**Heavy-lift logistics multirotor drone**

**Who needs it**
- An integrator supplies island and harbour stations near sea level that have no road or crane. It equips one customer's site and needs an electric drone that carries loads on a sling.

**Volume and cost**
- 60 aircraft a year.
- Build cost below €30,000 without packs; all tooling below €25,000.

**Flying**
- Payload 100 kg, released on command.
- Full thrust at least 1.6 times laden weight.
- Laden hover draws no more than 34 kW at 59 V.
- 7 minutes of laden hover, landing with a fifth of the charge left.
- Airspeed up to 18 m/s.
- Any one motor may stop without loss of the aircraft.
- The pilot can cut all rotor power by radio, even if the autopilot has failed.

**On site**
- Rotor tips inside a 4.8 m circle, to suit the existing pads.
- Stowed for the site truck: 1.7 × 1.7 m, 1.25 m high.
- Two people open or stow it in five minutes, without tools.
- Four people carry it without packs and cargo: 100 kg at most.
- At least 0.6 m under the hook when parked, for attaching slings.
- Touchdown at 1.5 m/s, with the cargo already down, does no damage.
- Dry weather, 0 to 40 °C, strong sun, dusty pads.

**Must mate with**
- The site's battery packs: 59 V, 50 Ah, 900 A peak, 16 kg each; 222 × 450 × 87 mm, with a handle at one end, a plug at the other and keyed grooves underneath. They must not go in the wrong way round.

**The maker**
- A small aircraft and machinery firm with machining, sheet-metal, tube, welding, printing and plastics work in house or nearby, and regular suppliers of castings, mouldings, composites, motors and electronics.

---

**What the numbers ask**

1. **Weight.** I budget 110 kg ready to fly. The itemised estimate stands at 114 kg without cables, so lift is worked at 214 kg: 2,099 N, or 525 N a corner.

2. **Touchdown.** About 120 kg at 1.5 m/s brings 135 J. Legs that spring about 25 mm turn this into 2 × 135 / 0.025 = 10.8 kN, or 2.7 kN a foot on an even landing.

**Eight rotors inside 4.8 m**

3. **Four coaxial pairs.** Four larger single rotors would hover on less power, but one stopped motor ends the flight. Eight rotors of 1,372 mm in a flat ring need 4.96 m even with their discs touching. Pairs on four arms, 1,406 mm from the centre, need 2 × (1,406 + 686) = 4,184 mm. The price is that each lower rotor works in the upper one's wash, so it has a pitch of 24 inches against 20.

4. **Direct drive.** Hover takes about 15 N m above and 19 below at 2,100 rpm: 4 × 34 × 220 rad/s = 30 kW at the shafts, or 34 kW from the packs at 88 %. The motors are rated at 22 N m and peak at 35. At 2,800 rpm a pair gives an estimated 530 + 436 N. I buy windings, magnet rings and controllers, and make the housings, shafts and small turned parts.

5. **Shaft.** A rigid two-blade rotor bends its shaft every turn, by an estimated 58 N m at 20 m/s. On 20 mm of 42CrMo4 that is 58,000 / 785 = 74 MPa before the shoulder's notch effect. The two 6004 bearings, 32 mm apart, see 1.8 kN.

**Folding it onto a truck**

6. **Arms fold down.** Folded up, they would stand over 1.7 m high. Removable arms add loose pieces and power connectors. With the pivot 31 mm below the tube's axis, thrust presses the hinge faces together, so the latch never carries the 966 × 0.648 = 626 N m of full thrust.

7. **Lengths.** The rotor sits 648 mm from the pivot, so a 644 mm blade folds back along the arm. The stub axes stand 985 mm up, which keeps the hanging motors off the ground.

8. **Over-centre latch.** A plain pin needs play, and play rattles. A hand lever and a rod pass 4° beyond dead centre instead. The arm's 59 N m of weight asks about 0.8 kN of them. The rod has M8 × 1.25 at one end and M8 × 1 at the other, so two thirds of a turn adds 0.17 mm; at an estimated 12 kN/mm that clamps with 2 kN. A spring hook is the second lock.

9. **Blade pivots.** Each blade turns on a steel sleeve that takes the screw's clamping. A disc spring gives friction, so blades open by hand.

**Carrying thrust into the middle**

10. **Tubes.** All arms are 50 × 3 mm tube of 7075-T6. At the root socket's mouth, full thrust gives 966 × 1,034 mm over 4,912 mm³, or 203 MPa. Carbon tubes would save about 2.6 kg, but the cost aim decides for aluminium, which can also be drilled and tapped.

11. **Centre.** Two 3 mm plates, 70 mm apart, hold the root sockets. Full thrust puts about 15 kN into each plate at a socket; steel dowels take it, because screws in clearance holes would slip. Braces tie the stubs in a square.

**Packs, current and the stop**

12. **Two packs.** One pack gives about 5 minutes and 900 A, but full thrust takes an estimated 1,640 A. Two side by side in a bay under the plates load at waist height. Unevenly spaced rails match their grooves, so a wrongly turned pack rides high and the fascia stops it.

13. **Leads.** Copper busbars between the plates feed each motor through a 250 A fuse and a 16 mm² pair. These leads and the motors' phase leads need silicone insulation rated for 180 °C, because they may pass 100 °C. The leads run inside the arms, through plastic liners and across the open hinge.

14. **Stop.** The radio is to work a relay in each pack's switch line without the flight controller. An arming button sits in the same lines.

**Standing and hooking on**

15. **Legs on the stubs.** Legs on the body would compete with the bay for room. Clamped to the stubs and leaning out 24.5°, they set the skids 1,471 mm apart. Rails between the legs, bolted at both ends, stop them spreading. The worst leg section, at the rail, sees 2.7 kN × 307 mm over 2,225 mm³ = 373 MPa; it yields at about 3.6 kN a foot. The two rungs serve as lifting bars, 0.41 m up.

16. **Hook.** The bought release hangs on a 7075 beam, whose posts and bearers lead to the bottom plate and root sockets, not to the bay's thin floor.

**How 60 a year are made**

- Sockets, hinge halves, levers, hubs and tees: milled aluminium, with no casting tools.
- Motor bases, bells, shafts, sleeves and pins: turned, then drilled or milled where needed.
- Tubes: sawn, and drilled, milled or tapped in jigs where needed. This asks for straight tubes and puts every angle into the fittings.
- Centre plates: cut flat. Bay, bulkhead and lead guard: 5052 sheet, cut and bent.
- Canopy: ASA, vacuum formed with 3° of draft; 60 a year don't pay for an injection mould.
- Lead covers: ASA, injection moulded; 480 a year justify one small open-and-shut tool.
- Feet: moulded EPDM.
- Bought: motor sets, controllers, blades, bearings, release, avionics, fuses, connectors, pack latches and fasteners.

**Order of assembly**

1. Build the bay with rails, bulkhead, sockets and cargo beam.
2. Join the bottom plate, with root sockets and dowels, to the bay; fit the busbars.
3. Bond in the stubs; add leg clamps, collars and fixed hinge halves; rivet; push in the liners.
4. Bolt in the braces, then fit the landing gear.
5. Build each arm complete, hang it on its pivot and set its latch.
6. Connect leads and fuses, close the top plate, fit avionics and canopy.
7. Fit the release, its lead guard and the packs.

For service, a motor comes off whole; its screws are reached through holes in its bell. Arm fuses lie under plugged hand holes below the canopy. Screws free each leg-and-skid ladder.

**Check against the brief**

None of the changes asked for below is in the model that follows yet, and all of them hold up its release.

- **Payload and thrust:** met by estimate with the present rotors at 15 °C. 3,864 N is 1.79 times the weight with cables included (220 kg). At 40 °C and the same speed it is 1.79 × 288 / 313 = 1.65 times, too near 1.6 for an estimate to settle. With the larger rotors asked for below, motors that peak at 35 N m give about 3,864 × 1,372 / 1,473 = 3,599 N, or 1.67 times; that must be checked with the final weight and in hot air. To be tested on a stand.
- **Release on command:** the bought release is rated for 300 kg; its opening under load is to be tested.
- **34 kW at 59 V:** missed narrowly. It holds at 214 kg; at 220 kg hover asks about 35 kW. Rotors of 1,473 mm must bring it down, to about 35 × 1,372 / 1,473 = 33 kW. They fit the tip circle but need arms 51 mm longer, and motor torque has to be worked out again. The blade straps must be fitted to the longer blades, and the latch's end stop shown to hold with the longer arm. At 34 kW they lift 214 × (1,473 / 1,372)^⅔ = 224 kg, so all the changes together may add only 4 kg; this must still be checked. These sums are for air at 15 °C. At 40 °C the larger rotors take about 33 × (313 / 288)^½ = 34.4 kW, and at 34 kW lift only 224 × (288 / 313)^⅓ = 218 kg, so rotors and motor torque must grow further, or weight must come off.
- **7 minutes:** 5.9 kWh × 0.8 / 35 kW = 8 minutes; to be tested.
- **18 m/s:** to be tested.
- **One motor stopped:** to be tested. With 436 N left at that corner and matched opposite, the other two need about 640 N of their 966; yaw control is unproven and must be worked out first. So must the time for which the lone motor bears 35 N m, against its rated 22.
- **Radio stop:** circuit described, but its relays aren't in the model yet and must be laid out on the hub board; then to be tested.
- **Tip circle:** met, 4,184 mm of the 4,800 mm allowed; with the larger rotors 2 × (1,457 + 737) = 4,388 mm.
- **Stowed size:** met, about 1,450 × 1,530 × 1,113 mm, inside 1,700 × 1,700 × 1,250 mm.
- **Five minutes, two people:** to be tested. No tools are needed, but there are four latches and sixteen blades.
- **Carried mass:** met by estimate, 78 kg by budget and 88 kg itemised, which leaves 12 kg of the 100 kg for the changes.
- **Under the hook:** met, 711 mm with the jaw shut and about 680 mm with it open, where 600 mm are asked.
- **Touchdown:** missed on one foot, otherwise to be tested. The latch sees about 7.5 kN and its lever yields at an estimated 14 kN. A landing on one foot overloads that leg. All four feet must be sprung: with 100 mm of give, the legs' own 25 mm included, even the whole 135 J on one foot bring 2 × 135 / 0.1 = 2.7 kN, as on an even landing. They add weight, and the stowed height leaves them 137 mm. Their springs and guides have still to be worked out.
- **Heat, sun and dust:** to be tested. Leads may pass 100 °C in back-to-back flights; the motors are open to dust and must get sealed bearings and coated windings. The leads' silicone insulation must be rated for 180 °C, and isn't named in the model yet; their polycarbonate liners soften well below that and must be tested with them.
- **Packs:** met; two fit, one way round only, and take 2 × 222 = 444 mm of the bay's 472 mm inside width.
- **Volume:** the processes suit 60 a year.
- **Cost and tooling:** not costed; both must be added up before release, against €30,000 and €25,000. Aluminium tubes, a formed canopy and bought motor sets serve them.

Weak spot: nothing cushions a falling arm. Dropped from level, it may put some 90 kN through the pivot, after which heel, bushes and screw need inspection. Crews must lower arms by hand. A one-way damper at each fold hinge must let an arm that slips from the hand sink slowly, yet leave it free to be raised. It has to be sized for the longer arm's 59 × 699 / 648 = 64 N m, and adds weight; its room beside the latch and the folded blades is still to be shown.

design.py (build123d, millimetres) builds the pieces and their assembly, and ends with product, the parts list, where each made piece names the folder of its shop programs. Its other words: bodies: what moves as one, the first standing still; joins: how the copies of a body hold; joints: a tree, each at 0 in the pose drawn; flexible: thin and springy; stops: copies that meet at the end of a range; loops: pins that close a linkage; cables: drawn only; order: each copy with the way it comes from, and how far; show: about six seconds of the product at work; set: formed after fitting; bends: pressed aside as the other moves; carries: the load of its use; yearly: how many are made in a year; spec: the ratings, loads, sizes and flows of such a product; drives: what moves each axis; tools: tool points with their payload; balances: it walks, flies, swims or balances. Part 1 of 4:

FILE: design.py
"""Folding coaxial cargo drone: four arms, eight direct-drive rotors, 100 kg payload, drawn stowed."""
from collections import defaultdict
from functools import cache
from math import acos, asin, atan, atan2, cos, degrees, hypot, pi, radians, sin, sqrt, tan

from build123d import *


X, Y, Z = Vector(1, 0, 0), Vector(0, 1, 0), Vector(0, 0, 1)
ABOVE = (Align.CENTER, Align.CENTER, Align.MIN)
BELOW = (Align.CENTER, Align.CENTER, Align.MAX)
BOTH = (1, -1)
PITCH = {3: 0.5, 4: 0.7, 5: 0.8, 6: 1.0, 8: 1.25}
CLEAR = {3: 3.4, 4: 4.5, 5: 5.5, 6: 6.6, 8: 9}

# Fittings on tubes
tube_fit, closed_fit = 0.2, 0.3  # a slit socket and a closed one, over drawn tube that is true to 0.1
lead_in = 0.6
land = 0.5  # a flat that stands proud of a barrel
blend, small_blend = 6.5, 4.5  # inside corners
slit, big_saw, small_saw = 1.5, 63, 50
ear_w = 16
spot_d, spot_depth = 10.5, 0.5
rivet_hole, sheet_rivet_hole, leaf_rivet_hole = 4.9, 4.1, 3.3  # ISO 15983 blind rivets 4.8, 4 and 3.2

# Airframe; radii run along an arm from the centre
stub_height = 985
arm_angles = {"front right": 315, "rear right": 45, "rear left": 135, "front left": 225}
arm_d, arm_wall = 50, 3
liner_d, liner_wall, liner_proud, arm_liner_length = 36, 1, 3, 70  # keeps the leads off the rivets' tails and the metal edges
cable_bore = liner_d + closed_fit
root_start, root_block_end, root_end, root_r, root_w = 225, 304, 372, 29, 70
root_screws = [(x, y) for x in (235, 263.5, 292) for y in (-28, 28)]
root_dowels = [(249, s * 16) for s in BOTH]  # they pass the arm's moment to the plates, 15 kN a plate at full thrust
dowel_d, dowel_seat_d, dowel_depth, dowel_proud, dowel_vent = 10, 12, 12, 1, 3  # stepped: shut in between its seat's floor and the plate
root_cross_x = 345
stub_start = 272
ring_d, ring_t = 63, 6
collar_start, collar_r = 579, 28
brace_d, brace_wall, brace_offset = 30, 1.5, 457
wing_t, wing_r, wing_y, clevis_play = 8, 9, 43, 0.1
wing_x = brace_offset * sqrt(2) - wing_y
wing_end = 629
brace_pin = brace_offset - wing_y * sqrt(2)
brace_end_d, brace_shoulder, brace_nose, brace_spigot, brace_flat, brace_mitre = 29, 26, 23, 35, 11, 9.5
brace_length = round(2 * (brace_pin - brace_shoulder) - 1)

# Fold hinge; x from the pivot, z from the tube's axis
pivot_radius, pivot_drop, pivot_d, fold_angle = 758, 31, 10, 90
hinge_r, hinge_face = 30, -11
fixed_back, fixed_step, fixed_floor = -101, -47, -21
moving_end, moving_step, moving_floor = 87, 24, 15
knuckle_r, knuckle_play, knuckle_w, cheek_w = 9, 0.3, 38, 64.8
# The folded arm's chin lands on the fixed half's heel, so far from the pivot: 200 N at the motors put 10 kN on the bolt, which shears at 115 kN.
stop_start, stop_end, chin_t = 10, 16, 5  # between the cheeks
fixed_mouth_d, fixed_mouth, moving_mouth_d, moving_mouth = 42, hinge_face - 4, 46, knuckle_r + knuckle_play
tongue_root, tongue_tip, tongue_h, tongue_y, tongue_play = 25, 12, 9, 23.5, 0.8
bush_d, bush_length, bush_flange_d, bush_flange_t = 12, 12, 16, 1
fixed_radial, fixed_top, fixed_pinch = (-82, -41), -58, (-92, -78)
moving_radial, moving_pinch = (31, 67), (64, 78)
ear_length, ear_reach, ear_screw, slit_drop = 32, 44.5, 38, 53
pinch_saw_in = 29  # the saw's centre from the socket's mouth
stub_end = pivot_radius + fixed_floor
collar_end = pivot_radius + fixed_back

# Over-centre latch
pin_d, pin_play, pin_head_d, pin_head_t = 6, 0.05, 10, 1.5
lever_pin = (2, 43)  # on the moving half
lever_span, lug_gap, past_centre = 106, 25, 4
lug_rise = lug_gap * tan(radians(past_centre))
lug_pin = (lever_pin[0] - lug_gap, lever_pin[1] + lug_rise)
rod_span = lever_span - lug_gap  # as fitted, with the stop faces together
fold_strain = 0.1  # degrees that the hinge gives as the latch passes dead centre
lug_r, lug_w, rod_slot = 9.5, 21, 12.2
fork_w, fork_gap, fork_length, fork_taper, fork_blend = 36, 26, 42, 10, 30
lever_back, lever_tip, lever_nose, lever_heel, lever_waist, lever_head, lever_point = 18, 130, 9, 8, 23, 94, 14
nut_slot = 16  # the lever is a channel over the rod and its nut, with flanks down to the pins' line: it yields at 14 kN, and a landing at 2 m/s asks 10
lever_web = lug_rise + lug_r  # shut, the lever lands on the rod's lugs
rod_d, rod_head_d, rod_tail, rod_thread, rod_flats, rod_flat_length, rod_screwed_in = 8, 12, 7, 17, 7, 12, (11, 7)
lug_eye, lever_eye = (22, 13, PITCH[rod_d]), (19, 11, 1)  # length, depth of thread, pitch: turned between them, the rod grows 0.25 a turn
# Setting: with the lever shut, the rod is turned until the pins' play is gone; then, with it open, two thirds of a turn more, and locked. Lever, rod and pins spring
# by that 0.17 at 12 kN a mm: they clamp the stop faces with 2 kN, where the arm's weight asks 0.76; the lever holds itself shut with 4.6 N m, and takes 80 N at its tip.
catch_x, catch_w, catch_t, catch_bend, catch_grip, catch_play = 125, 12, 0.5, 2, 1, 0.3
catch_foot, catch_lean = 10, 5.5
keeper_x = pivot_radius + lever_pin[0] - catch_x
keeper_d, keeper_h, keeper_top_d, keeper_neck_d, keeper_neck, keeper_pocket = 12, 7, 8, 10, 4, 1

# Outer arm; x from the pivot
rotor_x, mount_length, mount_block, mount_r, mount_top = 648, 114, 60, 29, 36
mount_ears = (-46, 0, 46)
arm_end = rotor_x + mount_length / 2
plate_t, plate_r = 6, 56
esc_start, esc_length, esc_w, esc_h, esc_lug = 448, 122, 60, 22, 6
esc_screw_x, esc_screw_y = (10, 112), 23
esc_ribs, esc_rib, esc_block_x, esc_block = (2.5, 17.5), (3, 1.5), 44, (40, 3, 14)
plate_slot_x, plate_slot_w = (470, 592), 32  # the phase leads lie in it
inner_clamp_length = 20
cover_length, cover_wall, cover_low, cover_tab, cover_draft, cover_nose = 58, 2, 22, 7, 1.5, (26, 32)
nose_drop, nose_bevel = 5, 8
port_x, port_length, port_w, port_lining = 416, 38, 12, 1.5  # the leads leave the tube in single file, so that it keeps two thirds of its stiffness
strap_x, strap_w, strap_t, strap_lap, strap_ease = 165, 20, 1.5, 9, 0.9

# Motor; z from its foot
motor_z = mount_top + plate_t
motor_screws = [(x, y) for x in (-22, 22) for y in (-22, 22)]
foot_r, foot_t, base_r, base_floor, trough_r, boss_r = 54, 3, 50, 5, 45, 25
stator_bore, stator_d, stator_z, stator_h, stator_slots, coil_end = 96, 123, 25, 32, 36, 4
bearing_bore, bearing_d, bearing_w, bearing_z = 20, 42, 12, (8, 40)  # 6004
inner_ring_d, bearing_corner = 27, 0.6  # the shaft's shoulders have the largest radius that the ring's corner clears
bell_d, bell_low, bell_top, bell_web = 140, 18, 68, 5
magnet_ring_d, magnet_z, magnet_h, magnets = 135, 24, 34, 42
base_windows, base_window_d, base_window_z = 12, 12, 12
bell_vents, bell_vent_d, bell_vent_circle, bell_rim_hole_d, bell_rim_circle = 12, 18, 104, 4.5, 125
skirt_holes, skirt_hole_d, skirt_hole_z = 6, 3, 60.5
bell_access_d = 11  # the foot screws pass here, so that a motor comes off whole
flange_d, flange_t, spigot_d, spigot_h, cap_d, cap_t = 44, 8, 17, 11, 25, 3
hub_circle, hub_r, hub_h, hub_seat = 32, 24, 16, 7
blade_offset, blade_root_r, blade_root_t, washer_t, sleeve_d, bar_t, bar_w = 42, 23, 12, 1.5, 15, 8, 22
# The blade's screw is tightened on the sleeve, which is picked to leave bar_gap. Lift tips the root by 0.12 degrees, half of what the sleeve's play allows, until its two
# flanges bear on hub and bar: 65 N m at top speed press them with 8 MPa, and the bores take only the 5.9 kN of centrifugal force, at 27 MPa.
# At rest a disc spring presses the blade with 600 N: 3 N m of friction, against 0.7 N m of its weight.
spring_d, spring_bore, spring_t, spring_free, spring_fitted, bar_gap = 31.5, 16.3, 0.8, 1.85, 1.3, 0.1  # DIN 2093 C 31.5
blade_pitch = {"upper": 20, "lower": 24}  # inches a turn: the lower rotor works in the upper's wash
blade_fold = 92
blade_swing = {"upper": (219, 229), "lower": (219, 219)}  # until the leading or the trailing edge meets the other blade's root
blade_z = bell_top + hub_h + washer_t + blade_root_t / 2
stack_top = bell_top + hub_h + 2 * washer_t + blade_root_t
bar_z = stack_top + bar_gap
# Stations of an upper blade: span, chord, thickness, pitch, leading edge, droop
blade_rows = [(20, 26, 10, 0, 13, 0), (40, 50, 11, 6, 22, 0), (70, 88, 12, 15, 36, 0), (110, 102, 12, 21, 41, 0),
              (170, 104, 11, 18, 42, 0), (260, 92, 9, 14, 38, 0), (360, 78, 7, 11, 33, 0), (460, 64, 6, 9, 27, -2),
              (540, 52, 5, 8, 21, -8), (600, 40, 4, 7, 14, -17), (630, 28, 3, 6, 6, -23), (644, 12, 2, 6, -4, -26)]

# Landing gear; distances run down a leg from the stub's axis
leg_offset, leg_lean = 300, 24.5
upper_d, upper_wall, upper_start, upper_end = 35, 3, 38, 447
lower_d, lower_wall, lower_start = 40, 2.3, 327
sleeve_at, rung_at = 310, 628
splice_screws = (357, 417)  # these and the sleeve's screw lie where a landing doesn't stretch the leg; undone, they free each tube
rung_d, rung_wall = 30, 1.5
skid_d, skid_wall, skid_length = 30, 3, 1200
foot_d, foot_length, foot_end = 58, 133, 8
skid_at = (stub_height - foot_d / 2) / cos(radians(leg_lean))
frame_d, frame_wall, frame_bar_y = 20, 2, 312
leg_clamp_x = leg_offset * sqrt(2)
leg_clamp_angle = degrees(acos(sin(radians(leg_lean)) / sqrt(2)))
leg_clamp_roll = degrees(atan(tan(radians(leg_lean)) / sqrt(2)))
tee_wall, tee_ear, tee_screw, tee_slit, tee_saw_in = 3, 11.5, 6.5, 19.5, 8
# Tees: a barrel along x on the main tube, and a slit socket at an angle to it. Shoulder, floor and mouth lie along the socket.
tees = {
    "leg clamp": dict(main=arm_d, ends=(-46, 45), block=-12, branch=upper_d, angle=leg_clamp_angle, shoulder=41, floor=upper_start, mouth=85, ear=0, pinch=(8, 20), cross=BOTH),
    "leg sleeve": dict(main=upper_d, ends=(sleeve_at - lower_start, 37), block=0, branch=frame_d, angle=90 - leg_lean, shoulder=35, floor=27, mouth=74, ear=0, pinch=(8, 20), cross=(-1,), tie=43),
    "frame tee": dict(main=frame_d, ends=(-15, 15), block=-15, branch=frame_d, angle=90, shoulder=13.5, floor=13, mouth=42, ear=90, pinch=(8,), cross=()),
    "rung tee": dict(main=lower_d, ends=(-22, 22), block=-22, branch=rung_d, angle=90, shoulder=23.5, floor=23, mouth=60, ear=270, pinch=(9,), cross=(-1,), barrel_ear=True),
    "skid tee": dict(main=skid_d, ends=(-23.5, 23.5), block=-23.5, branch=lower_d, angle=90, shoulder=18.5, floor=18, mouth=62, ear=0, pinch=(8, 20), cross=(-1,)),
}
lower_end = skid_at - tees["skid tee"]["floor"]
rung_length = 2 * (leg_offset - tees["rung tee"]["floor"])
frame_bar_length = 2 * (leg_offset - tees["frame tee"]["floor"])
frame_rail_length = round(2 * (leg_offset + sleeve_at * sin(radians(leg_lean)) - tees["leg sleeve"]["floor"]) - 1)

# Canopy; z from the stubs' axes. Plans are octagons: half length, half width, distance to the corner faces.
canopy_plan, canopy_rim, canopy_draft, canopy_wall, canopy_edge = (308, 321, 321), -30, 3, 2, 10
roof_top, roof_r = 120, 680
shoulder_y, shoulder_z, side_slope = 317, 46, 23.5
crown_plan, crown_base, crown_h, crown_draft, crown_edge = (281, 300, 291), 50, 5, 15, 4
waist_y, waist_r = 451, 310
bead_y, bead_w, bead_h, bead_end = 56, 19, 3, 222
bead_flank = 30
panel_points, panel_crest, panel_depth, panel_draft = [(120, 26), (171, 94)], 159, 3.5, 60
panel_rim_w, panel_rim_h = 17, 1.5
boss_x, boss_y, boss_top, boss_top_r, boss_draft = -98, 212, 115, 22, 30
boss_flanks = [(11, 15), (7, 55), (47, 25)]  # height and draft of the cap, the shoulder and the foot
button_x, button_top, button_seat_r, button_d = 170, 110, 16, 12
notch_d = 62
canopy_screw_x, canopy_screw_z = 122, -23

# Centre body
body_plan, body_t, body_gap = (293, 308, 308), 3, 70
body_top = body_gap / 2 + body_t
top_plan, gasket_squeeze = (299.5, 312.5, 312.5), 1.2  # the foam stands 4.2 beyond the plate, and the canopy squeezes it to 3
standoff_d = 10
standoffs = [(s * x, t * y) for x, y in ((80, 270), (262, 95)) for s in BOTH for t in BOTH] + [(s * x, s * y) for x, y in ((205, 0), (0, 150)) for s in BOTH]
web_length, web_t, web_inset, web_tab, web_tab_x = 200, 2, 8, 30, 55
block_w, block_h, block_start, block_screw_y = 16, 20, 292, 299
bus_r, bus_t, bus_gap, bus_hole_d, bus_screw_r, bus_tongue = 75, 3, 28, 70, 65, (55, 125)
insulator_r, insulator_angles = 62, (0, 180, 270)
insulator_h = (body_gap - bus_gap) / 2 - bus_t
terminal_length, terminal_screw, terminal_screw_length, terminal_thread = 44, 9, 14, 12
pack_terminal_x, pack_terminal_y, pack_terminal_w, pack_terminal_splay, pack_pole = 31, 104, 46, 29, 10.5
grommet_y, grommet_hole, riser_y = 265, 48, 245
hand_hole_r, hand_hole_d = 130, 80  # all six screws of an arm's fuses and leads face up under it
fuse_span, fuse_blade, fuse_body, fuse_y = 51, (68, 16, 1), (29, 19, 11), 18  # MEGA bolt-down fuse, ISO 8820-5 type SF 51
fuse_in, fuse_out = hand_hole_r - fuse_span / 2, hand_hole_r + fuse_span / 2
fuse_z, fuse_post_flats, return_x, tongue_edge = bus_gap / 2 + bus_t, 19, (121, 137), 9
stud_d, stud_length = 6, 12  # flush clinch studs carry the fuses' posts, so that no head stands in the packs' way
lug_sizes = {"arm": (2, 9, 30), "tap": (1, 4, 20)}  # ring lugs: palm's thickness, barrel, length from the hole
palm_w, lug_splay = 12, 120
tap_body, tap_x = (26, 14, 12), 25
loop_y, loop_r = 36, (25, 37)  # the arm's leads lie in loops, which grow as the raised hinge gives back their length
regulator_x, regulator_size, regulator_lead, regulator_plug_z, lead_hole_d = 160, (70, 50, 24), (98, 16), 18, 14
unit_ear, unit_ear_t = 5, 3
hook_lead_y = -118
board_r, board_t, board_lift = 65, 1.6, 7
board_screws = [(42, 17), (-17, 42), (-42, -17), (17, -42)]
side_plug, motor_plug, autopilot_plug = 17, 7.5, 7.5  # along the board's edges, from their middles
dampers = [(s * 38, t * 88) for s in BOTH for t in BOTH]
damper_d, damper_h, deck_t = 16, 20, 2  # four gel mounts carry 180 g at 17 Hz, half the rotors' speed in hover
autopilot_size, radio_size, radio_at = (56, 78, 20), (78, 58, 24), (190, -72)
mast_h, antenna_d, antenna_h = 56, 38, 15
radio_jacks, jack_z, jack_length = (18, 30), 8, 10
whips, whip_length, whip_stud = [(s * 190, 281) for s in BOTH], 110, 12  # the radio's antennas hang under the bay, in sight of the ground

# Battery bay
bay_w, bay_length, bay_h, bay_t, bay_bend = 476, 600, 121, 2, 2
bay_bottom = -body_top - bay_h
bay_floor = bay_bottom + bay_t
bay_flange, bay_flange_length = 24, 250
bay_screws = [(s * 223, y) for s in BOTH for y in (-105, -35, 35, 105)]
floor_slots, floor_slot_pitch, floor_slot_y = 11, 35, 245
panel_tab = 34
fascia_h, fascia_posts = 23, (-228, -152, -92, -30, 30, 92, 152, 228)
fascia_z = -body_top - 2.5 - fascia_h / 2
back_h = 113
back_z = -body_top - 2.5 - back_h / 2
fascia_rivets, back_rivets = [(14, 0), (26, 0)], [(20, -35), (20, 35)]  # along the tab, and up
divider_y, divider_length, divider_h, divider_foot = -244, 96, 92, 20
divider_rivets = [(12, -40), (12, 36)]
flap_h, flap_gap, flap_open, flap_slots, flap_slot_pitch = 100, 11, 135, 15, 21
flap_axis = (0, -bay_length / 2 - 6, bay_bottom - 3)
leaf_x, leaf_w, leaf_t, leaf_length, leaf_knuckle = 210, 20, 3, 34, 9
leaf_rivets = [(0, 18), (0, 28)]
pack_size, pack_x, pack_tail, pack_lift, pack_nose = (222, 450, 87), 122, -200, 4, 8
pack_end, pack_z = pack_tail + pack_size[1], bay_floor + pack_lift + pack_size[2] / 2
handle_size, handle_bar, handle_z = (134, 42, 14), 12, 12
# The rails lie unevenly about a pack's middle and run in its grooves. Any other way round it rides on top of them, and the fascia stops it.
rail_offsets, rail_w, rail_h, rail_toe, rail_ramp, rail_screw_y = (-78, 98), 12, 10, 1, 18, (-267, -30, 210)
rail_x = [s * pack_x + x for s in BOTH for x in rail_offsets]
groove_play, groove_flare = 1.5, (11, 40)
guide_play, guide_length, guide_lead, guide_screw_y, guide_thread = 1, 344, 60, (-115, 140), 15
guide_h = bay_h - bay_t - pack_lift - pack_size[2] - guide_play
plug_size, plug_key, plug_play = (48, 22, 32), 9, 0.4
seal_t, seal_fitted, seal_w = 8, 6, 6  # soft foam keeps a pack against its latch
# A pack stops on two rubber buffers on the bulkhead, 5 before its plug could bottom. The socket floats there on four posts in soft bushes, 1.7 each way,
# and follows the pack, which has 0.75 of play sideways and 1 upward.
buffer_size, buffer_gap, buffer_x, buffer_z = (20, 20, 6), 1, 80, 18
bulkhead_w, bulkhead_t, bulkhead_bend, bulkhead_foot, bulkhead_lip = 444, 3, 4, 36, 24
bulkhead_y, bulkhead_h, plug_height = pack_end + buffer_gap + buffer_size[2], bay_h - bay_t, pack_z - bay_floor
foot_screws, lip_screws = ([(s * x, y) for s in BOTH for x in xs] for xs, y in (((42, 122, 212), 281), ((60, 165), 244)))
lead_notch, window_play = (60, 26), 2.5
socket_size, socket_ear, socket_depth, socket_y = (64, 36, 48), (28, 5, 56), 22, pack_end + seal_fitted
socket_screws, float_post_d, float_hole = [(s * 45, t * 16) for s in BOTH for t in BOTH], 7.1, 14
grommet_lip = 2
float_post = bulkhead_t + 2 * grommet_lip + socket_ear[1]
bolt_size, bolt_catch, bolt_ramp, bolt_travel = (14, 18), 8, 30, 9
slam_size, slam_flange, slam_screws = (22, 26, 28), (50, 26, 6), [(-18, 0), (18, 0)]
post_d, post_y = 16, 85
bearer_size = (312, 25, 20)  # carries the cargo beam from the root sockets
beam_size, beam_lead_hole = (40, 400, 20), 18
hook_screws = [(s * 11, t * 36) for s in BOTH for t in BOTH]
guard_y, guard_lap, guard_depth, guard_screws, guard_thread = (-142, -29), 16, 22, [(-134, 9), (-58, 9)], 10  # over the release's leads
jaw_pin, jaw_open = (0, 22, -78), 120  # open, the hook's flank falls 50 degrees and sheds the sling


# Shared sketches and features

def seat(at, out=Z):
    """A place on a face, with its z pointing out of the material."""
    return Location(Plane(origin=at, z_dir=out))


def seats(points, z, out=Z):
    return [seat((x, y, z), out) for x, y in points]


def polar(r, angle):
    return r * cos(radians(angle)), r * sin(radians(angle))


def radial(xs, r, angles):
    """Places round a tube that lies along x; angle 0 is +y and 90 is +z."""
    return [seat((x, *polar(r, a)), (0, *polar(1, a))) for x in xs for a in angles]


def bore(places, d, depth, lead=0):
    with Locations(*places):
        Cylinder(d / 2, depth, align=BELOW, mode=Mode.SUBTRACT)
        if lead:
            Cone(d / 2 - lead, d / 2 + lead, 2 * lead, align=BELOW, mode=Mode.SUBTRACT)


def blind_thread(places, m, depth, pitch=None):
    pitch = pitch or PITCH[m]
    bore(places, m, depth)
    bore(places, round(m - pitch + 0.01, 1), depth + 2 * pitch)


def spot_faced(places, d, depth):
    """Holes through a round wall, each with a flat for the head."""
    with Locations(*places):
        Cylinder(spot_d / 2, 6, align=ABOVE, mode=Mode.SUBTRACT)
    bore(places, d, depth)


def saw_cut(plane, start, end, saw_d):
    """The slit that a saw leaves as its centre runs from start to end in the plane."""
    a, b = Vector(start), Vector(end)
    with BuildSketch(plane) as cut:
        SlotCenterPoint((a + b) / 2, b, saw_d)
    extrude(cut.sketch, amount=slit / 2, both=True, mode=Mode.SUBTRACT)


def outline(corners, plane=Plane.XY):
    """A polygon of corners (x, y) or (x, y, radius)."""
    if sum(a[0] * b[1] - a[1] * b[0] for a, b in zip(corners, [*corners[1:], corners[0]])) < 0:
        corners = corners[::-1]
    points, arcs = [Vector(c[0], c[1]) for c in corners], []
    for k, (p, corner) in enumerate(zip(points, corners)):
        back, on = (points[k - 1] - p).normalized(), (points[(k + 1) % len(points)] - p).normalized()
        if len(corner) == 2:
            arcs.append([p])
        else:
            half, r = acos(back.dot(on)) / 2, corner[2]
            arcs.append([p + back * r / tan(half), p + (back + on).normalized() * (r / sin(half) - r), p + on * r / tan(half)])
            if k and corner[2:] == corners[k - 1][2:] and (arcs[-1][0] - arcs[-2][-1]).length < 1e-6:
                arcs[-2:] = [[arcs[-2][0], arcs[-1][0], arcs[-1][-1]]]
    edges = []
    for arc, after in zip(arcs, arcs[1:] + arcs[:1]):
        if len(arc) == 3:
            edges.append(Edge.make_three_point_arc(*arc))
        if (after[0] - arc[-1]).length > 1e-6:
            edges.append(Edge.make_line(arc[-1], after[0]))
    with BuildSketch(plane) as sketch:
        add(Face(Wire(edges)))
    return sketch.sketch


def lobe(centre, r, *normals):
    """Corners that wrap an outline round a circle, between straight flanks that face the given ways."""
    corners = [(*polar(r / cos(radians(b - a) / 2), (a + b) / 2), r) for a, b in zip(normals, normals[1:])]
    return [(centre[0] + x, centre[1] + y, *radius) for x, y, *radius in (polar(r, normals[0]), *corners, polar(r, normals[-1]))]


def mirrored(half):
    """Corners on the +x side, followed by their images."""
    return half + [(-c[0], *c[1:]) for c in reversed(half)]


def flanked(half):
    """Corners on the +y side, followed by their images."""
    return half + [(c[0], -c[1], *c[2:]) for c in reversed(half)]


def octagon(plan, inset=0, *radius):
    a, b, c = (v - inset for v in plan)
    x, y = c * sqrt(2) - b, c * sqrt(2) - a
    return mirrored([(x, -b, *radius), (a, -y, *radius), (a, y, *radius), (x, b, *radius)])


def barrel(plane, r, tabs=(), corner=blend):
    """A circle with tabs (width, reach, direction), blended into it."""
    with BuildSketch(plane) as sketch:
        with Locations(Rot(0, 0, 75)):
            Circle(r)
        for width, reach, angle in tabs:
            Rectangle(reach, width, rotation=angle, align=(Align.MIN, Align.CENTER))
        roots = [Vector(sqrt(r * r - w * w / 4), s * w / 2).rotate(Axis.Z, a) for w, _, a in tabs for s in BOTH]
        if roots:
            fillet([v for v in sketch.vertices() if any((Vector(v) - p).length < 1e-3 for p in roots)], corner)
    return sketch.sketch


def across(x):
    return Plane.YZ.offset(x)


def chamfered(profile):
    """A turned profile of corners (r, z) or (r, z, chamfer), as plain points."""
    points = []
    for k, (r, z, *size) in enumerate(profile):
        for other in (profile[k - 1], profile[(k + 1) % len(profile)]) if size else ():
            share = size[0] / hypot(other[0] - r, other[1] - z)
            points.append((r + (other[0] - r) * share, z + (other[1] - z) * share))
        if not size:
            points.append((r, z))
    return points


def turned(profile):
    with BuildPart() as part:
        revolve(outline(chamfered(profile), Plane.XZ), Axis.Z)
    return part.part


def strip_section(line, t, bend, plane):
    """The section of a sheet bent along its middle line."""
    points, sides = [Vector(p) for p in line], {1: [], -1: []}
    ways = [(b - a).normalized() for a, b in zip(points, points[1:])]
    for p, before, after in zip(points, ways[:1] + ways, ways + ways[-1:]):
        left, turn = Z.cross(before + after).normalized(), before.cross(after).Z
        for side in BOTH:
            q = p + left * (side * t / 2 / left.dot(Z.cross(before)))
            sides[side].append((q.X, q.Y) if abs(turn) < 1e-6 else (q.X, q.Y, bend if turn * side > 0 else bend + t))
    return outline(sides[-1] + sides[1][::-1], plane)


def ring(outer_d, inner_d, height):
    with BuildPart() as part:
        Cylinder(outer_d / 2, height, align=ABOVE)
        Hole(inner_d / 2)
    return part.part


def tube(d, wall, start, end, holes=()):
    """A tube along x, with holes (size, places)."""
    with BuildPart() as part:
        with BuildSketch(across(start)):
            Circle(d / 2)
            Circle(d / 2 - wall, mode=Mode.SUBTRACT)
        extrude(amount=end - start)
        for size, places in holes:
            bore(places, size, wall + 1)
    return part.part


# Canopy

def side_panel(plane, grown):
    (x0, v0), (x1, v1) = panel_points
    with BuildSketch(plane) as panel:
        with BuildLine():
            Polyline((-x1, v1), (-x0, v0), (x0, v0), (x1, v1))
            ThreePointArc((x1, v1), (0, panel_crest), (-x1, v1))
        make_face()
        offset(amount=grown)
    return panel.sketch


def boss_corners(r, flanks, inset):
    """Half the section of a boss with a flat top of radius r, so far inside its skin."""
    corners, z, above = [(0, -inset)], 0, 90
    for height, draft in flanks:
        dr, dz = polar(inset / cos(radians(above - draft) / 2), (above + draft) / 2)
        corners.append((r - dr, z - dz, 5 - inset if draft < above else 4 + inset))
        r, z, above = r + height * tan(radians(draft)), z - height, draft
    return corners + [(r - inset / cos(radians(above)), z), (0, z)]


def canopy_form(inset, skirt=0):
    """The solid under the canopy's skin, or so far inside it."""
    lean, flare = tan(radians(canopy_draft)), tan(radians(crown_draft))
    roof_axis = Pos(0, 0, roof_top - roof_r) * Rot(90, 0, 0)
    slopes = [Plane(Rot(0, 0, a) * Pos(0, -shoulder_y, shoulder_z) * Rot(side_slope, 0, 0)).offset(-inset) for a in (0, 180)]
    with BuildPart() as crown:
        shift = inset / cos(radians(crown_draft))
        loft([outline(octagon(crown_plan, shift + h * flare), Plane.XY.offset(crown_base + h)) for h in (-10, 90)], ruled=True)
        with Locations(*[(0, s * waist_y, crown_base) for s in BOTH]):
            Cone(waist_r + shift, waist_r + shift + 100 * flare, 100, align=ABOVE, mode=Mode.SUBTRACT)
        with Locations(roof_axis):
            Cylinder(roof_r + crown_h - inset, 2 * roof_r, mode=Mode.INTERSECT)
        fillet(crown.faces().filter_by(GeomType.CYLINDER).edges(), crown_edge - inset)
        with Locations(roof_axis):
            Cylinder(roof_r - crown_h, 2 * roof_r, mode=Mode.SUBTRACT)
    with BuildPart() as beads:
        high, run = roof_top + crown_h + bead_h - inset, 1 / tan(radians(bead_flank))
        crest = bead_w / 2 - bead_h * run - inset * tan(radians(bead_flank / 2))
        for y in (-bead_y, bead_y):
            section = outline(mirrored([(crest + (high - roof_top) * run, roof_top), (crest, high)]), Plane.YZ.shift_origin((0, y, 0)))
            arch = Axis(roof_axis.position, Y)
            revolve(section.rotate(arch, -25), arch, 50)
        foot = bead_end + 12 - inset * 1.05
        extrude(outline(mirrored([(foot, crown_base), (foot - 30, crown_base + 100)]), Plane.XZ), amount=waist_r, both=True, mode=Mode.INTERSECT)
    with BuildPart() as form:
        loft([outline(octagon(canopy_plan, inset + h * lean), Plane.XY.offset(canopy_rim + h)) for h in (-skirt, 170)], ruled=True)
        with Locations(roof_axis):
            Cylinder(roof_r - inset, 2 * roof_r, mode=Mode.INTERSECT)
        for slope in slopes:
            split(bisect_by=slope, keep=Keep.BOTTOM)
        fillet([e for e in form.edges() if e.bounding_box().max.Z > 0], canopy_edge - inset)
        run, mitre = tan(radians(panel_draft)), inset * tan(radians(45 - panel_draft / 2))
        for slope in slopes:
            loft([side_panel(slope.offset(h), panel_rim_w - h * run - mitre) for h in (-0.3, panel_rim_h)], ruled=True)
            loft([side_panel(slope.offset(h - panel_depth), 2 + h * run + mitre) for h in (0, 2 * panel_depth)], ruled=True, mode=Mode.SUBTRACT)
        add(crown.part)
        add(beads.part)
        for x, y, top, r, flanks in [(boss_x, s * boss_y, boss_top, boss_top_r, boss_flanks) for s in BOTH] + [(button_x, 0, button_top, button_seat_r, [(25, boss_draft)])]:
            revolve(outline(boss_corners(r, flanks, inset), Plane((x, y, top), x_dir=X, z_dir=-Y)), Axis((x, y, 0), Z))
    return form.part


canopy_out = Vector(0, *polar(1, canopy_draft))
canopy_screw_y = canopy_plan[1] - (canopy_screw_z - canopy_rim) * tan(radians(canopy_draft))
canopy_corners = [Rot(0, 0, a) * Pos(s * canopy_screw_x, 0, 0) for a in (0, 180) for s in BOTH]
canopy_screw = seat((0, canopy_screw_y, canopy_screw_z), canopy_out)
canopy_screws = [corner * canopy_screw for corner in canopy_corners]
button_seat = seat((button_x, 0, button_top))


def make_canopy():
    with BuildPart() as part:
        add(canopy_form(0))
        add(canopy_form(canopy_wall, skirt=10), mode=Mode.SUBTRACT)
        for angle in arm_angles.values():
            wall = Plane((*polar(canopy_plan[2], angle), 0), x_dir=(*polar(1, angle + 90), 0), z_dir=(*polar(1, angle), 0))
            notch = outline(mirrored([(notch_d / 2, canopy_rim - 5), (notch_d / 2, notch_d / 2, notch_d / 2)]), wall)
            extrude(notch, amount=12, both=True, mode=Mode.SUBTRACT)
        bore([place * Pos(0, 0, 1) for place in canopy_screws], CLEAR[4], 5)
        bore([button_seat], button_d + 0.2, 5)
    return part.part


def make_canopy_gasket():
    with BuildPart() as part:
        inset = canopy_wall + (body_top - canopy_rim) * tan(radians(canopy_draft)) - gasket_squeeze
        extrude(outline(octagon(canopy_plan, inset, canopy_edge - canopy_wall)), amount=4)
        extrude(outline(octagon(body_plan, 9, 5)), amount=4, mode=Mode.SUBTRACT)
    return part.part


block_face = canopy_screw * Pos(0, 0, -canopy_wall)
block_foot = seat((0, block_screw_y, -body_gap / 2), -Z)


def make_canopy_block():
    with BuildPart() as part:
        with Locations((0, block_start, -body_gap / 2)):
            Box(block_w, 40, block_h, align=(Align.CENTER, Align.MIN, Align.MIN))
        split(bisect_by=Plane(block_face), keep=Keep.BOTTOM)
        blind_thread([block_face, block_foot], 4, 10)
    return part.part



web_places = [Rot(0, 0, a) * Pos(0, body_plan[a % 180 == 0] - web_inset, 0) for a in (0, 90, 180, 270)]
root_holes, dowel_holes, fuse_feeds, fuse_posts, returns, bus_spacers = (
    [tuple(Vector(p).rotate(Axis.Z, a))[:2] for a in arm_angles.values() for p in points]
    for points in (root_screws, root_dowels, *([(x, s * fuse_y) for s in BOTH] for x in (fuse_in, fuse_out)), [(x, 0) for x in return_x], [(bus_screw_r, 0)]))
bearer_x, bearer_y, _ = Vector(root_screws[1]).rotate(Axis.Z, 45)
bearer_holes = [(s * bearer_x, 0) for s in BOTH]
insulators = [polar(insulator_r, a) for a in insulator_angles]
masts = [(boss_x, s * boss_y) for s in BOTH]
posts, hangers = ([(0, s * y) for s in BOTH] for y in (post_y, bearer_y))
grommets = [(s * pack_x, grommet_y) for s in BOTH]
regulator_ears = [(0, s * (regulator_size[1] / 2 + unit_ear)) for s in BOTH]
radio_ears = [(s * (radio_size[0] / 2 + unit_ear), 0) for s in BOTH]
unit_screws = [(s * regulator_x, y) for s in BOTH for _, y in regulator_ears] + [(radio_at[0] + x, radio_at[1]) for x, _ in radio_ears]
lead_holes = [(s * regulator_lead[0], s * regulator_lead[1]) for s in BOTH] + [(s * pack_x, riser_y) for s in BOTH]
hand_holes = [polar(hand_hole_r, a) for a in arm_angles.values()]
guide_holes = [(s * pack_x, y) for s in BOTH for y in guide_screw_y]
block_holes = [(s * canopy_screw_x, t * block_screw_y) for s in BOTH for t in BOTH]


def centre_plate(plan, holes):
    with BuildPart() as part:
        extrude(outline(octagon(plan, 0, 10)), amount=body_t)
        with Locations(*[web * Pos(s * web_tab_x, 0, 0) for web in web_places for s in BOTH]):
            Box(web_tab + 0.5, web_t + 0.25, body_t, align=ABOVE, mode=Mode.SUBTRACT)
        for d, points in [(CLEAR[6], root_holes), (dowel_d, dowel_holes), (CLEAR[5], standoffs), (lead_hole_d, [(0, hook_lead_y)]), *holes]:
            bore(seats(points, body_t), d, body_t)
    return part.part


def make_bottom_plate():
    return centre_plate(body_plan, [(CLEAR[5], bay_screws + lip_screws + insulators + guide_holes), (CLEAR[8], posts + hangers),
                                    (CLEAR[4], block_holes), (stud_d, fuse_posts), (grommet_hole, grommets)])


def make_top_plate():
    return centre_plate(top_plan, [(hand_hole_d, hand_holes), (lead_hole_d, lead_holes), (4.2, board_screws), (3, dampers + unit_screws), (CLEAR[5], masts)])


def make_side_web():
    with BuildPart() as part:
        with BuildSketch():
            Rectangle(web_length, body_gap)
            with GridLocations(2 * web_tab_x, 0, 2, 1):
                Rectangle(web_tab, 2 * body_top - 1)
        extrude(amount=web_t)
    return part.part


def pillar_profile(d, length):
    return [(0, 0), (d / 2, 0, 0.5), (d / 2, length, 0.5), (0, length)]


def pillar(d, length, m, depth):
    with BuildPart() as part:
        add(turned(pillar_profile(d, length)))
        blind_thread([seat((0, 0, length)), seat((0, 0, 0), -Z)], m, depth)
    return part.part


standoff_sizes = (standoff_d, body_gap, 5, 12)
post_sizes = (post_d, bay_h - bay_t, 8, 20)
hanger_sizes = (post_d, post_sizes[1] - bearer_size[2], *post_sizes[2:])
mast_stud = 7
mast_profile = [(0, 0), (6, 0, 0.5), (6, mast_h, 0.5), (1.9, mast_h), (1.9, mast_h + 1.6), (2.5, mast_h + 1.6), (2.5, mast_h + mast_stud, 0.6), (0, mast_h + mast_stud)]


def make_standoff():
    return pillar(*standoff_sizes)


def make_cargo_post():
    return pillar(*post_sizes)


def make_cargo_hanger():
    return pillar(*hanger_sizes)


def make_cargo_bearer():
    with BuildPart() as part:
        Box(*bearer_size, align=BELOW)
        for d, points in ((CLEAR[6], bearer_holes), (CLEAR[8], [(0, 0)])):
            bore(seats(points, 0), d, bearer_size[2])
    return part.part


def make_antenna_mast():
    with BuildPart() as part:
        add(turned(mast_profile))
        blind_thread([seat((0, 0, 0), -Z)], *standoff_sizes[2:])
    return part.part


pack_terminals = {s: Pos(s * pack_terminal_x, pack_terminal_y, 0) * Rot(0, 0, 90 - s * pack_terminal_splay) for s in BOTH}
bus_screws = [tuple((place * Pos(0, s * pack_pole, 0)).position)[:2] for place in pack_terminals.values() for s in BOTH]
bus_flat = bus_r * tan(pi / 8)


def busbar(arm_tongue, nuts, feet=()):
    """A ring with a tongue to the packs and one to each arm, insulated with epoxy powder but for the faces that the terminals cover."""
    tongue_x, tongue_y = bus_tongue
    with BuildPart() as part:
        with BuildSketch():
            add(outline(octagon((bus_r,) * 3)))
            add(outline(mirrored([(tongue_x, 0), (tongue_x, tongue_y, 5)])))
            for angle in arm_angles.values():
                add(outline(arm_tongue), rotation=angle)
        extrude(amount=bus_t)
        for d, points in ((bus_hole_d, [(0, 0)]), (CLEAR[6], bus_screws), (CLINCH[6][0], nuts), (CLEAR[5], [*bus_spacers, *feet])):
            bore(seats(points, bus_t), d, bus_t)
    return part.part


def make_busbar():
    return busbar(flanked([(bus_r, bus_flat), (fuse_in + tongue_edge, bus_flat, 3)]), fuse_feeds)


def make_return_busbar():
    """Its tongues reach out between the fuses."""
    return busbar(flanked([(bus_r, bus_flat), (return_x[1] + tongue_edge, tongue_edge, 6)]), returns, insulators)


def make_avionics_deck():
    x, y = dampers[0]
    with BuildPart() as part:
        extrude(outline(mirrored([(x - 10, -45, 6), (x - 10, -y - 10, 8), (x + 10, -y - 10, 8), (x + 10, y + 10, 8), (x - 10, y + 10, 8), (x - 10, 45, 6)])), amount=deck_t)
        bore(seats(dampers, deck_t), CLEAR[3], deck_t)
    return part.part


board_outline = octagon((board_r,) * 3)


def make_hub_board():
    with BuildPart() as part:
        extrude(outline(board_outline), amount=board_t)
        bore(seats(board_screws, board_t), 3.2, board_t)
    return part.part


# Battery bay

slam_latches = [(s * pack_x, pack_tail - bolt_size[1] / 2) for s in BOTH]
slam_holes = [(x + dx, y + dy) for x, y in slam_latches for dx, dy in slam_screws]
rail_holes = [(x, y) for x in rail_x for y in rail_screw_y]
socket_places = [Pos(s * pack_x, socket_y, plug_height) for s in BOTH]
float_seats = [seat((x, bulkhead_y - socket_y, z), Y) for x, z in socket_screws]
float_holes = [socket * place * Pos(0, 0, bulkhead_t) for socket in socket_places for place in float_seats]
divider_holes = [(x, divider_y + y) for x, y in divider_rivets]
leaf_holes = [(s * leaf_x + x, y) for s in BOTH for x, y in leaf_rivets]
floor_leaf_holes = [(x, flap_axis[1] + y) for x, y in leaf_holes]
fascia_place = Pos(0, -bay_length / 2, fascia_z)
back_place = Pos(0, bay_length / 2, back_z) * Rot(0, 0, 180)
tray_line = mirrored([(bay_w / 2 - bay_flange, bay_h - bay_t / 2), ((bay_w - bay_t) / 2, bay_h - bay_t / 2), ((bay_w - bay_t) / 2, bay_t / 2)])
panel_line = mirrored([(bay_w / 2 - 1.5 * bay_t, panel_tab), (bay_w / 2 - 1.5 * bay_t, bay_t / 2)])
divider_line = [(divider_foot, bay_t / 2), (0, bay_t / 2), (0, divider_h)]
bulkhead_line = [(bulkhead_y + y, z) for y, z in ((bulkhead_foot, bulkhead_t / 2), (bulkhead_t / 2, bulkhead_t / 2),
                                                  (bulkhead_t / 2, bulkhead_h - bulkhead_t / 2), (-bulkhead_lip, bulkhead_h - bulkhead_t / 2))]
guard_line = mirrored([((beam_size[0] + bay_t) / 2, guard_lap), ((beam_size[0] + bay_t) / 2, -guard_depth)])


def tab_seats(points, x):
    return [seat((s * x, y, z), X * s) for s in BOTH for y, z in points]


wall_rivets = [place * s for place, points in ((fascia_place, fascia_rivets), (back_place, back_rivets)) for s in tab_seats(points, bay_w / 2)]


def make_bay_tray():
    with BuildPart() as part:
        extrude(strip_section(tray_line, bay_t, bay_bend, Plane.XZ), amount=bay_length / 2, both=True)
        with Locations(*[(0, s * (bay_flange_length + bay_length) / 2, bay_h) for s in BOTH]):
            Box(2 * bay_w, bay_length, 2 * (bay_t + bay_bend + 1), mode=Mode.SUBTRACT)
        with BuildSketch():
            with GridLocations(floor_slot_pitch, 2 * floor_slot_y, floor_slots, 2):
                SlotOverall(56, 7, rotation=50)
            with Locations(*slam_latches):
                RectangleRounded(bolt_size[0] + 2, bolt_size[1] + 2, 1)
        extrude(amount=bay_t, mode=Mode.SUBTRACT)
        with BuildSketch(Plane.YZ):  # side vents
            with Locations((0, bay_h / 2)), GridLocations(floor_slot_pitch, 0, 13, 1):
                SlotOverall(80, 12, rotation=60)
        extrude(amount=bay_w, both=True, mode=Mode.SUBTRACT)
        for d, points in ((CLEAR[8], posts + hangers + whips), (lead_hole_d, [(0, hook_lead_y)]), (CLEAR[5], foot_screws), (CLEAR[4], rail_holes + slam_holes),
                          (sheet_rivet_hole, divider_holes), (leaf_rivet_hole, floor_leaf_holes)):
            bore(seats(points, bay_t), d, bay_t)
        bore(seats(bay_screws, bay_h), CLINCH[5][0], bay_t)
        bore([Pos(0, 0, -bay_bottom) * place for place in wall_rivets], sheet_rivet_hole, bay_t)
    return part.part


def vent_pattern(plane):
    """Two rows of slanted slots, with four short ones at each end."""
    with BuildSketch(plane) as sketch:
        with GridLocations(flap_slot_pitch, 43, flap_slots, 2):
            SlotOverall(28, 6, rotation=-58)
        with GridLocations(351, 0, 2, 1), GridLocations(flap_slot_pitch, 28, 2, 2):
            SlotOverall(12, 6, rotation=90)
    return sketch.sketch


def make_bay_fascia():
    with BuildPart() as part:
        extrude(strip_section(panel_line, bay_t, bay_bend, Plane.XY), amount=fascia_h / 2, both=True)
        with BuildSketch(Plane.XZ):
            for left, right in zip(fascia_posts, fascia_posts[1:]):
                with Locations(((left + right) / 2, 0)):
                    RectangleRounded(right - left - 8, fascia_h - 8, 2)
        extrude(amount=-bay_t, mode=Mode.SUBTRACT)
        bore(tab_seats(fascia_rivets, bay_w / 2 - bay_t), sheet_rivet_hole, bay_t)
    return part.part


def make_bay_back():
    with BuildPart() as part:
        extrude(strip_section(panel_line, bay_t, bay_bend, Plane.XY), amount=back_h / 2, both=True)
        extrude(vent_pattern(Plane.XZ), amount=-bay_t, mode=Mode.SUBTRACT)
        bore(tab_seats(back_rivets, bay_w / 2 - bay_t), sheet_rivet_hole, bay_t)
    return part.part


def make_pack_bulkhead():
    """A Z between the bay's floor and the bottom plate, which both take a pack's push in their own planes."""
    with BuildPart() as part:
        extrude(strip_section(bulkhead_line, bulkhead_t, bulkhead_bend, Plane.YZ), amount=bulkhead_w / 2, both=True)
        with BuildSketch(Plane.XZ):
            with Locations((0, plug_height)), GridLocations(2 * pack_x, 0, 2, 1):
                RectangleRounded(socket_size[0] + 2 * window_play, socket_size[2] + 2 * window_play, 3)
            with Locations((0, bulkhead_h)), GridLocations(2 * pack_x, 0, 2, 1):
                RectangleRounded(lead_notch[0], 2 * lead_notch[1], 8)
        extrude(amount=-bay_length, mode=Mode.SUBTRACT)
        bore(seats(foot_screws, bulkhead_t) + seats(lip_screws, bulkhead_h), CLINCH[5][0], bulkhead_t)
        bore(seats(whips, bulkhead_t), CLEAR[8], bulkhead_t)
        bore(float_holes, float_post_d, bulkhead_t)
    return part.part


def make_pack_buffer():
    with BuildPart() as part:
        with BuildSketch():
            RectangleRounded(*buffer_size[:2], 3)
        extrude(amount=buffer_size[2])
    return part.part


def make_bay_divider():
    with BuildPart() as part:
        extrude(strip_section(divider_line, bay_t, bay_bend, Plane.XZ), amount=divider_length / 2, both=True)
        bore(seats(divider_rivets, bay_t), sheet_rivet_hole, bay_t)
    return part.part


def make_bay_flap():
    middle = Plane.XY.shift_origin((0, flap_gap + flap_h / 2, 0))
    with BuildPart() as part:
        with BuildSketch(middle):
            RectangleRounded(bay_w, flap_h, 2)
        extrude(amount=bay_t)
        extrude(vent_pattern(middle), amount=bay_t, mode=Mode.SUBTRACT)
        bore(seats(leaf_holes, bay_t), leaf_rivet_hole, bay_t)
    return part.part


rail_seats = seats([(0, y) for y in rail_screw_y], 0, -Z)


def make_pack_rail():
    """Begins at the bay's mouth with a ramp."""
    mouth, ramp = -bay_length / 2, (rail_h - rail_toe) / tan(radians(rail_ramp))
    with BuildPart() as part:
        extrude(outline([(mouth, 0), (pack_end, 0), (pack_end, rail_h), (mouth + ramp, rail_h), (mouth, rail_toe)], Plane.YZ), amount=rail_w / 2, both=True)
        bore(rail_seats, 4, rail_h)
    return part.part


guide_seats = seats([(0, y) for y in guide_screw_y], 0)


def make_pack_guide():
    """Hangs over a pack and keeps it down on its rails and behind its latch; the sloping end leads it in."""
    end = guide_length / 2
    with BuildPart() as part:
        extrude(outline([(-end, 0), (guide_h * tan(radians(guide_lead)) - end, -guide_h), (end, -guide_h), (end, 0)], Plane.YZ), amount=rail_w / 2, both=True)
        blind_thread(guide_seats, 5, guide_thread)
    return part.part


def make_pack_seal():
    width, height = plug_size[0] + 4, plug_size[2] + 4
    with BuildPart() as part:
        with BuildSketch():
            RectangleRounded(width + 2 * seal_w, height + 2 * seal_w, 4)
            RectangleRounded(width, height, 2, mode=Mode.SUBTRACT)
        extrude(amount=seal_t)
    return part.part


guard_seats = [Pos(0, 0, -beam_size[2]) * place for place in tab_seats(guard_screws, beam_size[0] / 2)]


def make_cargo_beam():
    with BuildPart() as part:
        Box(*beam_size, align=BELOW)
        for d, points in ((CLEAR[8], posts + hangers), (beam_lead_hole, [(0, hook_lead_y)]), (6, hook_screws)):
            bore(seats(points, 0), d, beam_size[2])
        blind_thread(guard_seats, 4, guard_thread)
    return part.part


def make_lead_guard():
    """A channel under the beam that keeps the sling off the release's leads."""
    with BuildPart() as part:
        extrude(strip_section(guard_line, bay_t, bay_bend, Plane.XZ.offset(-guard_y[1])), amount=guard_y[1] - guard_y[0])
        bore(tab_seats(guard_screws, beam_size[0] / 2 + bay_t), CLEAR[4], bay_t)
    return part.part


# Stubs and braces

root_seats, dowel_seats = ([seat((x, y, s * body_gap / 2), Z * s) for s in BOTH for x, y in points] for points in (root_screws, root_dowels))
root_cross = radial([root_cross_x], root_r - spot_depth, (0, 180))
root_flange = 11

def make_root_socket():
    top, under = body_gap / 2, body_gap / 2 - root_flange
    with BuildPart() as part:
        with BuildSketch(across(root_start)) as section:
            Circle(root_r)
            with GridLocations(0, top + under, 1, 2):
                RectangleRounded(root_w, root_flange, 1)
            fillet([v for v in section.vertices() if abs(hypot(v.X, v.Y) - root_r) < 1e-3 and abs(abs(v.Y) - under) < 1e-3], 8.2)
        extrude(amount=root_block_end - root_start)
        extrude(barrel(across(root_block_end), root_r), amount=root_end - root_block_end)
        bore([seat((root_end, 0, 0), X)], arm_d + closed_fit, root_end - stub_start, lead_in)
        bore([seat((root_start, 0, 0), -X)], cable_bore, stub_start - root_start, lead_in)
        bore(root_seats, 6, root_flange + 6)
        bore(dowel_seats, dowel_seat_d, dowel_depth, 0.3)
        spot_faced(root_cross, rivet_hole, 5)
    return part.part


dowel_r, dowel_nose_r, dowel_step = (dowel_seat_d + 0.04) / 2, (dowel_d - 0.02) / 2, -0.1  # pressed into the socket, and a close fit in the plate
dowel_profile = [(dowel_vent / 2, -dowel_depth), (dowel_r, -dowel_depth, 0.6), (dowel_r, dowel_step), (dowel_nose_r, dowel_step),
                 (dowel_nose_r, body_t + dowel_proud, 0.8), (dowel_vent / 2, body_t + dowel_proud)]


def make_dowel():
    return turned(dowel_profile)


stub_holes = [(rivet_hole, radial([root_cross_x, *(pivot_radius + x for x in fixed_radial)], arm_d / 2, (0, 180))
                 + radial([pivot_radius + fixed_top], arm_d / 2, [90])
                 + radial([leg_clamp_x], arm_d / 2, [a + s * leg_clamp_roll for a in (0, 180) for s in BOTH])),
                (3, radial([keeper_x], arm_d / 2, [90]))]


def make_arm_stub():
    return tube(arm_d, arm_wall, stub_start, stub_end, stub_holes)


def make_stub_liner():
    return ring(liner_d, liner_d - 2 * liner_wall, pivot_radius + hinge_face - root_start + liner_proud)


def make_arm_liner():
    return ring(liner_d, liner_d - 2 * liner_wall, arm_liner_length)


def make_root_ring():
    return ring(ring_d, arm_d - 1, ring_t)


keeper_seat = seat((keeper_x, 0, collar_r - keeper_pocket))


def make_brace_collar():
    apex, edge = wing_y + wing_r * sqrt(2), collar_r + land
    with BuildPart() as part:
        extrude(barrel(across(collar_start), collar_r, [(wing_t, apex, 0), (wing_t, apex, 180)]), amount=wing_end - collar_start)
        half = [(wing_x + apex - edge, edge), (wing_x, apex, wing_r), (wing_x - apex + edge, edge)]
        extrude(outline(flanked(half)), amount=arm_d, both=True, mode=Mode.INTERSECT)
        extrude(barrel(across(collar_start), collar_r), amount=collar_end - collar_start)
        bore([seat((collar_end, 0, 0), X), seat((collar_start, 0, 0), -X)], arm_d + closed_fit, collar_end - collar_start, lead_in)
        bore(seats([(wing_x, s * wing_y) for s in BOTH], wing_t / 2), CLEAR[5], wing_t)
        spot_faced([keeper_seat], CLEAR[3], 3)
    return part.part


spigot_r = (brace_d - closed_fit) / 2 - brace_wall
brace_end_profile = [(0, -brace_nose), (brace_end_d / 2, -brace_nose), (brace_end_d / 2, brace_shoulder, 0.5), (spigot_r, brace_shoulder),
                     (spigot_r, brace_shoulder + brace_spigot, 1), (11, brace_shoulder + brace_spigot), (11, brace_shoulder - 4), (0, brace_shoulder - 4)]


def make_brace_end():
    """A clevis along z, bolted along x; its nose is mitred to clear the collar."""
    reach, throat = brace_mitre * sqrt(2), wing_r + 5
    with BuildPart() as part:
        add(turned(brace_end_profile))
        split(bisect_by=Plane((0, 0, -reach), z_dir=(0, 1, 1)), keep=Keep.TOP)
        gap = (wing_t + clevis_play) / 2
        extrude(outline(mirrored([(gap, -2 * brace_nose), (gap, throat, gap)]), Plane.XZ), amount=brace_d, both=True, mode=Mode.SUBTRACT)
        for s in BOTH:
            flat = [(s * brace_flat, -2 * brace_nose), (s * brace_d, -2 * brace_nose), (s * brace_d, throat - 2), (s * brace_flat, throat - 2, small_blend)]
            extrude(outline(flat, Plane.XZ), amount=brace_d, both=True, mode=Mode.SUBTRACT)
        bore([seat((brace_flat, 0, 0), X)], CLEAR[5], 2 * brace_flat)
    return part.part


def make_brace_tube():
    return tube(brace_d, brace_wall, -brace_length / 2, brace_length / 2)


# Fold hinge and latch

pivot = (0, -pivot_drop)
rib = hinge_r + land
fixed_cross = radial(fixed_radial, hinge_r - spot_depth, (0, 180)) + radial([fixed_top], hinge_r - spot_depth, [90])
moving_cross = radial(moving_radial, hinge_r - spot_depth, (0, 180))
fixed_pinch_seats = [seat((x, -ear_w / 2, -ear_screw), -Y) for x in fixed_pinch]
moving_pinch_seats = [seat((x, ear_w / 2, -ear_screw), Y) for x in moving_pinch]
fixed_slit = [(fixed_back - big_saw, -slit_drop), (fixed_back + pinch_saw_in, -slit_drop)]
moving_slit = [(moving_end + big_saw, -slit_drop), (moving_end - pinch_saw_in, -slit_drop)]


def pinch_holes(places, m):
    """Clear as far as the slit, tapped beyond it."""
    bore(places, m, ear_w)
    bore(places, CLEAR[m], ear_w / 2)


def cross_bore(centre, d, width):
    bore([seat((centre[0], s * width / 2, centre[1]), Y * s) for s in BOTH], d, width, 0.3)


def tongue(play=0):
    """Corners of the tapered tongue on each side of the fixed half, or of the notch that takes it."""
    half = [(hinge_face, (tongue_root + play) / 2, blend), (hinge_face + tongue_h + play, (tongue_tip + play) / 2, blend)]
    return half + [(x, -z, r) for x, z, r in reversed(half)]


def make_fixed_hinge_half():
    heel = -pivot_drop - knuckle_r - knuckle_play  # the folded arm stops against it
    side = [(fixed_back, -ear_reach, 3), (fixed_back + ear_length, -ear_reach, 3), (fixed_back + ear_length, -rib, blend), (-28, -rib, blend),
            (-stop_end, heel), (-stop_start, heel), *lobe(pivot, knuckle_r, 270, 360, 450), (hinge_face, knuckle_r - pivot_drop), (hinge_face, 34),
            *lobe(lug_pin, lug_r, 12, 90, 140), (fixed_step - 2, rib + land), (fixed_back, rib + land)]
    with BuildPart() as tongues:
        corners = [(hinge_face - 1, hinge_r), (hinge_face, hinge_r), *tongue(), (hinge_face, -hinge_r), (hinge_face - 1, -hinge_r)]
        for s in BOTH:
            extrude(outline(corners, Plane.XZ.offset(s * tongue_y)), amount=s * hinge_r)
        extrude(barrel(across(fixed_floor), hinge_r), amount=-fixed_floor, mode=Mode.INTERSECT)
    with BuildPart() as part:
        extrude(barrel(across(fixed_back), hinge_r, [(ear_w, 60, 270)]), amount=fixed_step - fixed_back)
        extrude(barrel(across(fixed_step), hinge_r, [(knuckle_w, 60, 270), (lug_w, 60, 90)]), amount=2 * knuckle_r - fixed_step)
        extrude(outline(side, Plane.XZ), amount=arm_d, both=True, mode=Mode.INTERSECT)
        extrude(outline(mirrored([(rod_slot / 2, rib + 1, rod_slot / 2), (rod_slot / 2, 60)]), across(fixed_step)), amount=-fixed_step, mode=Mode.SUBTRACT)
        with Locations(*[(hinge_face, s * knuckle_w, -pivot_drop) for s in BOTH]):
            Box(knuckle_w, knuckle_w, knuckle_w, align=(Align.MIN, Align.CENTER, Align.CENTER), mode=Mode.SUBTRACT)
        bore([seat((fixed_back, 0, 0), -X)], arm_d + tube_fit, fixed_floor - fixed_back, lead_in)
        add(tongues.part)
        bore([seat((hinge_face, 0, 0), X)], fixed_mouth_d, hinge_face - fixed_mouth)
        bore([seat((fixed_mouth, 0, 0), X)], cable_bore, fixed_mouth - fixed_floor, lead_in)
        cross_bore(pivot, bush_d, knuckle_w)
        cross_bore(lug_pin, pin_d, lug_w)
        spot_faced(fixed_cross, rivet_hole, 6)
        pinch_holes(fixed_pinch_seats, 5)
        saw_cut(Plane.XZ, *fixed_slit, big_saw)
    return part.part
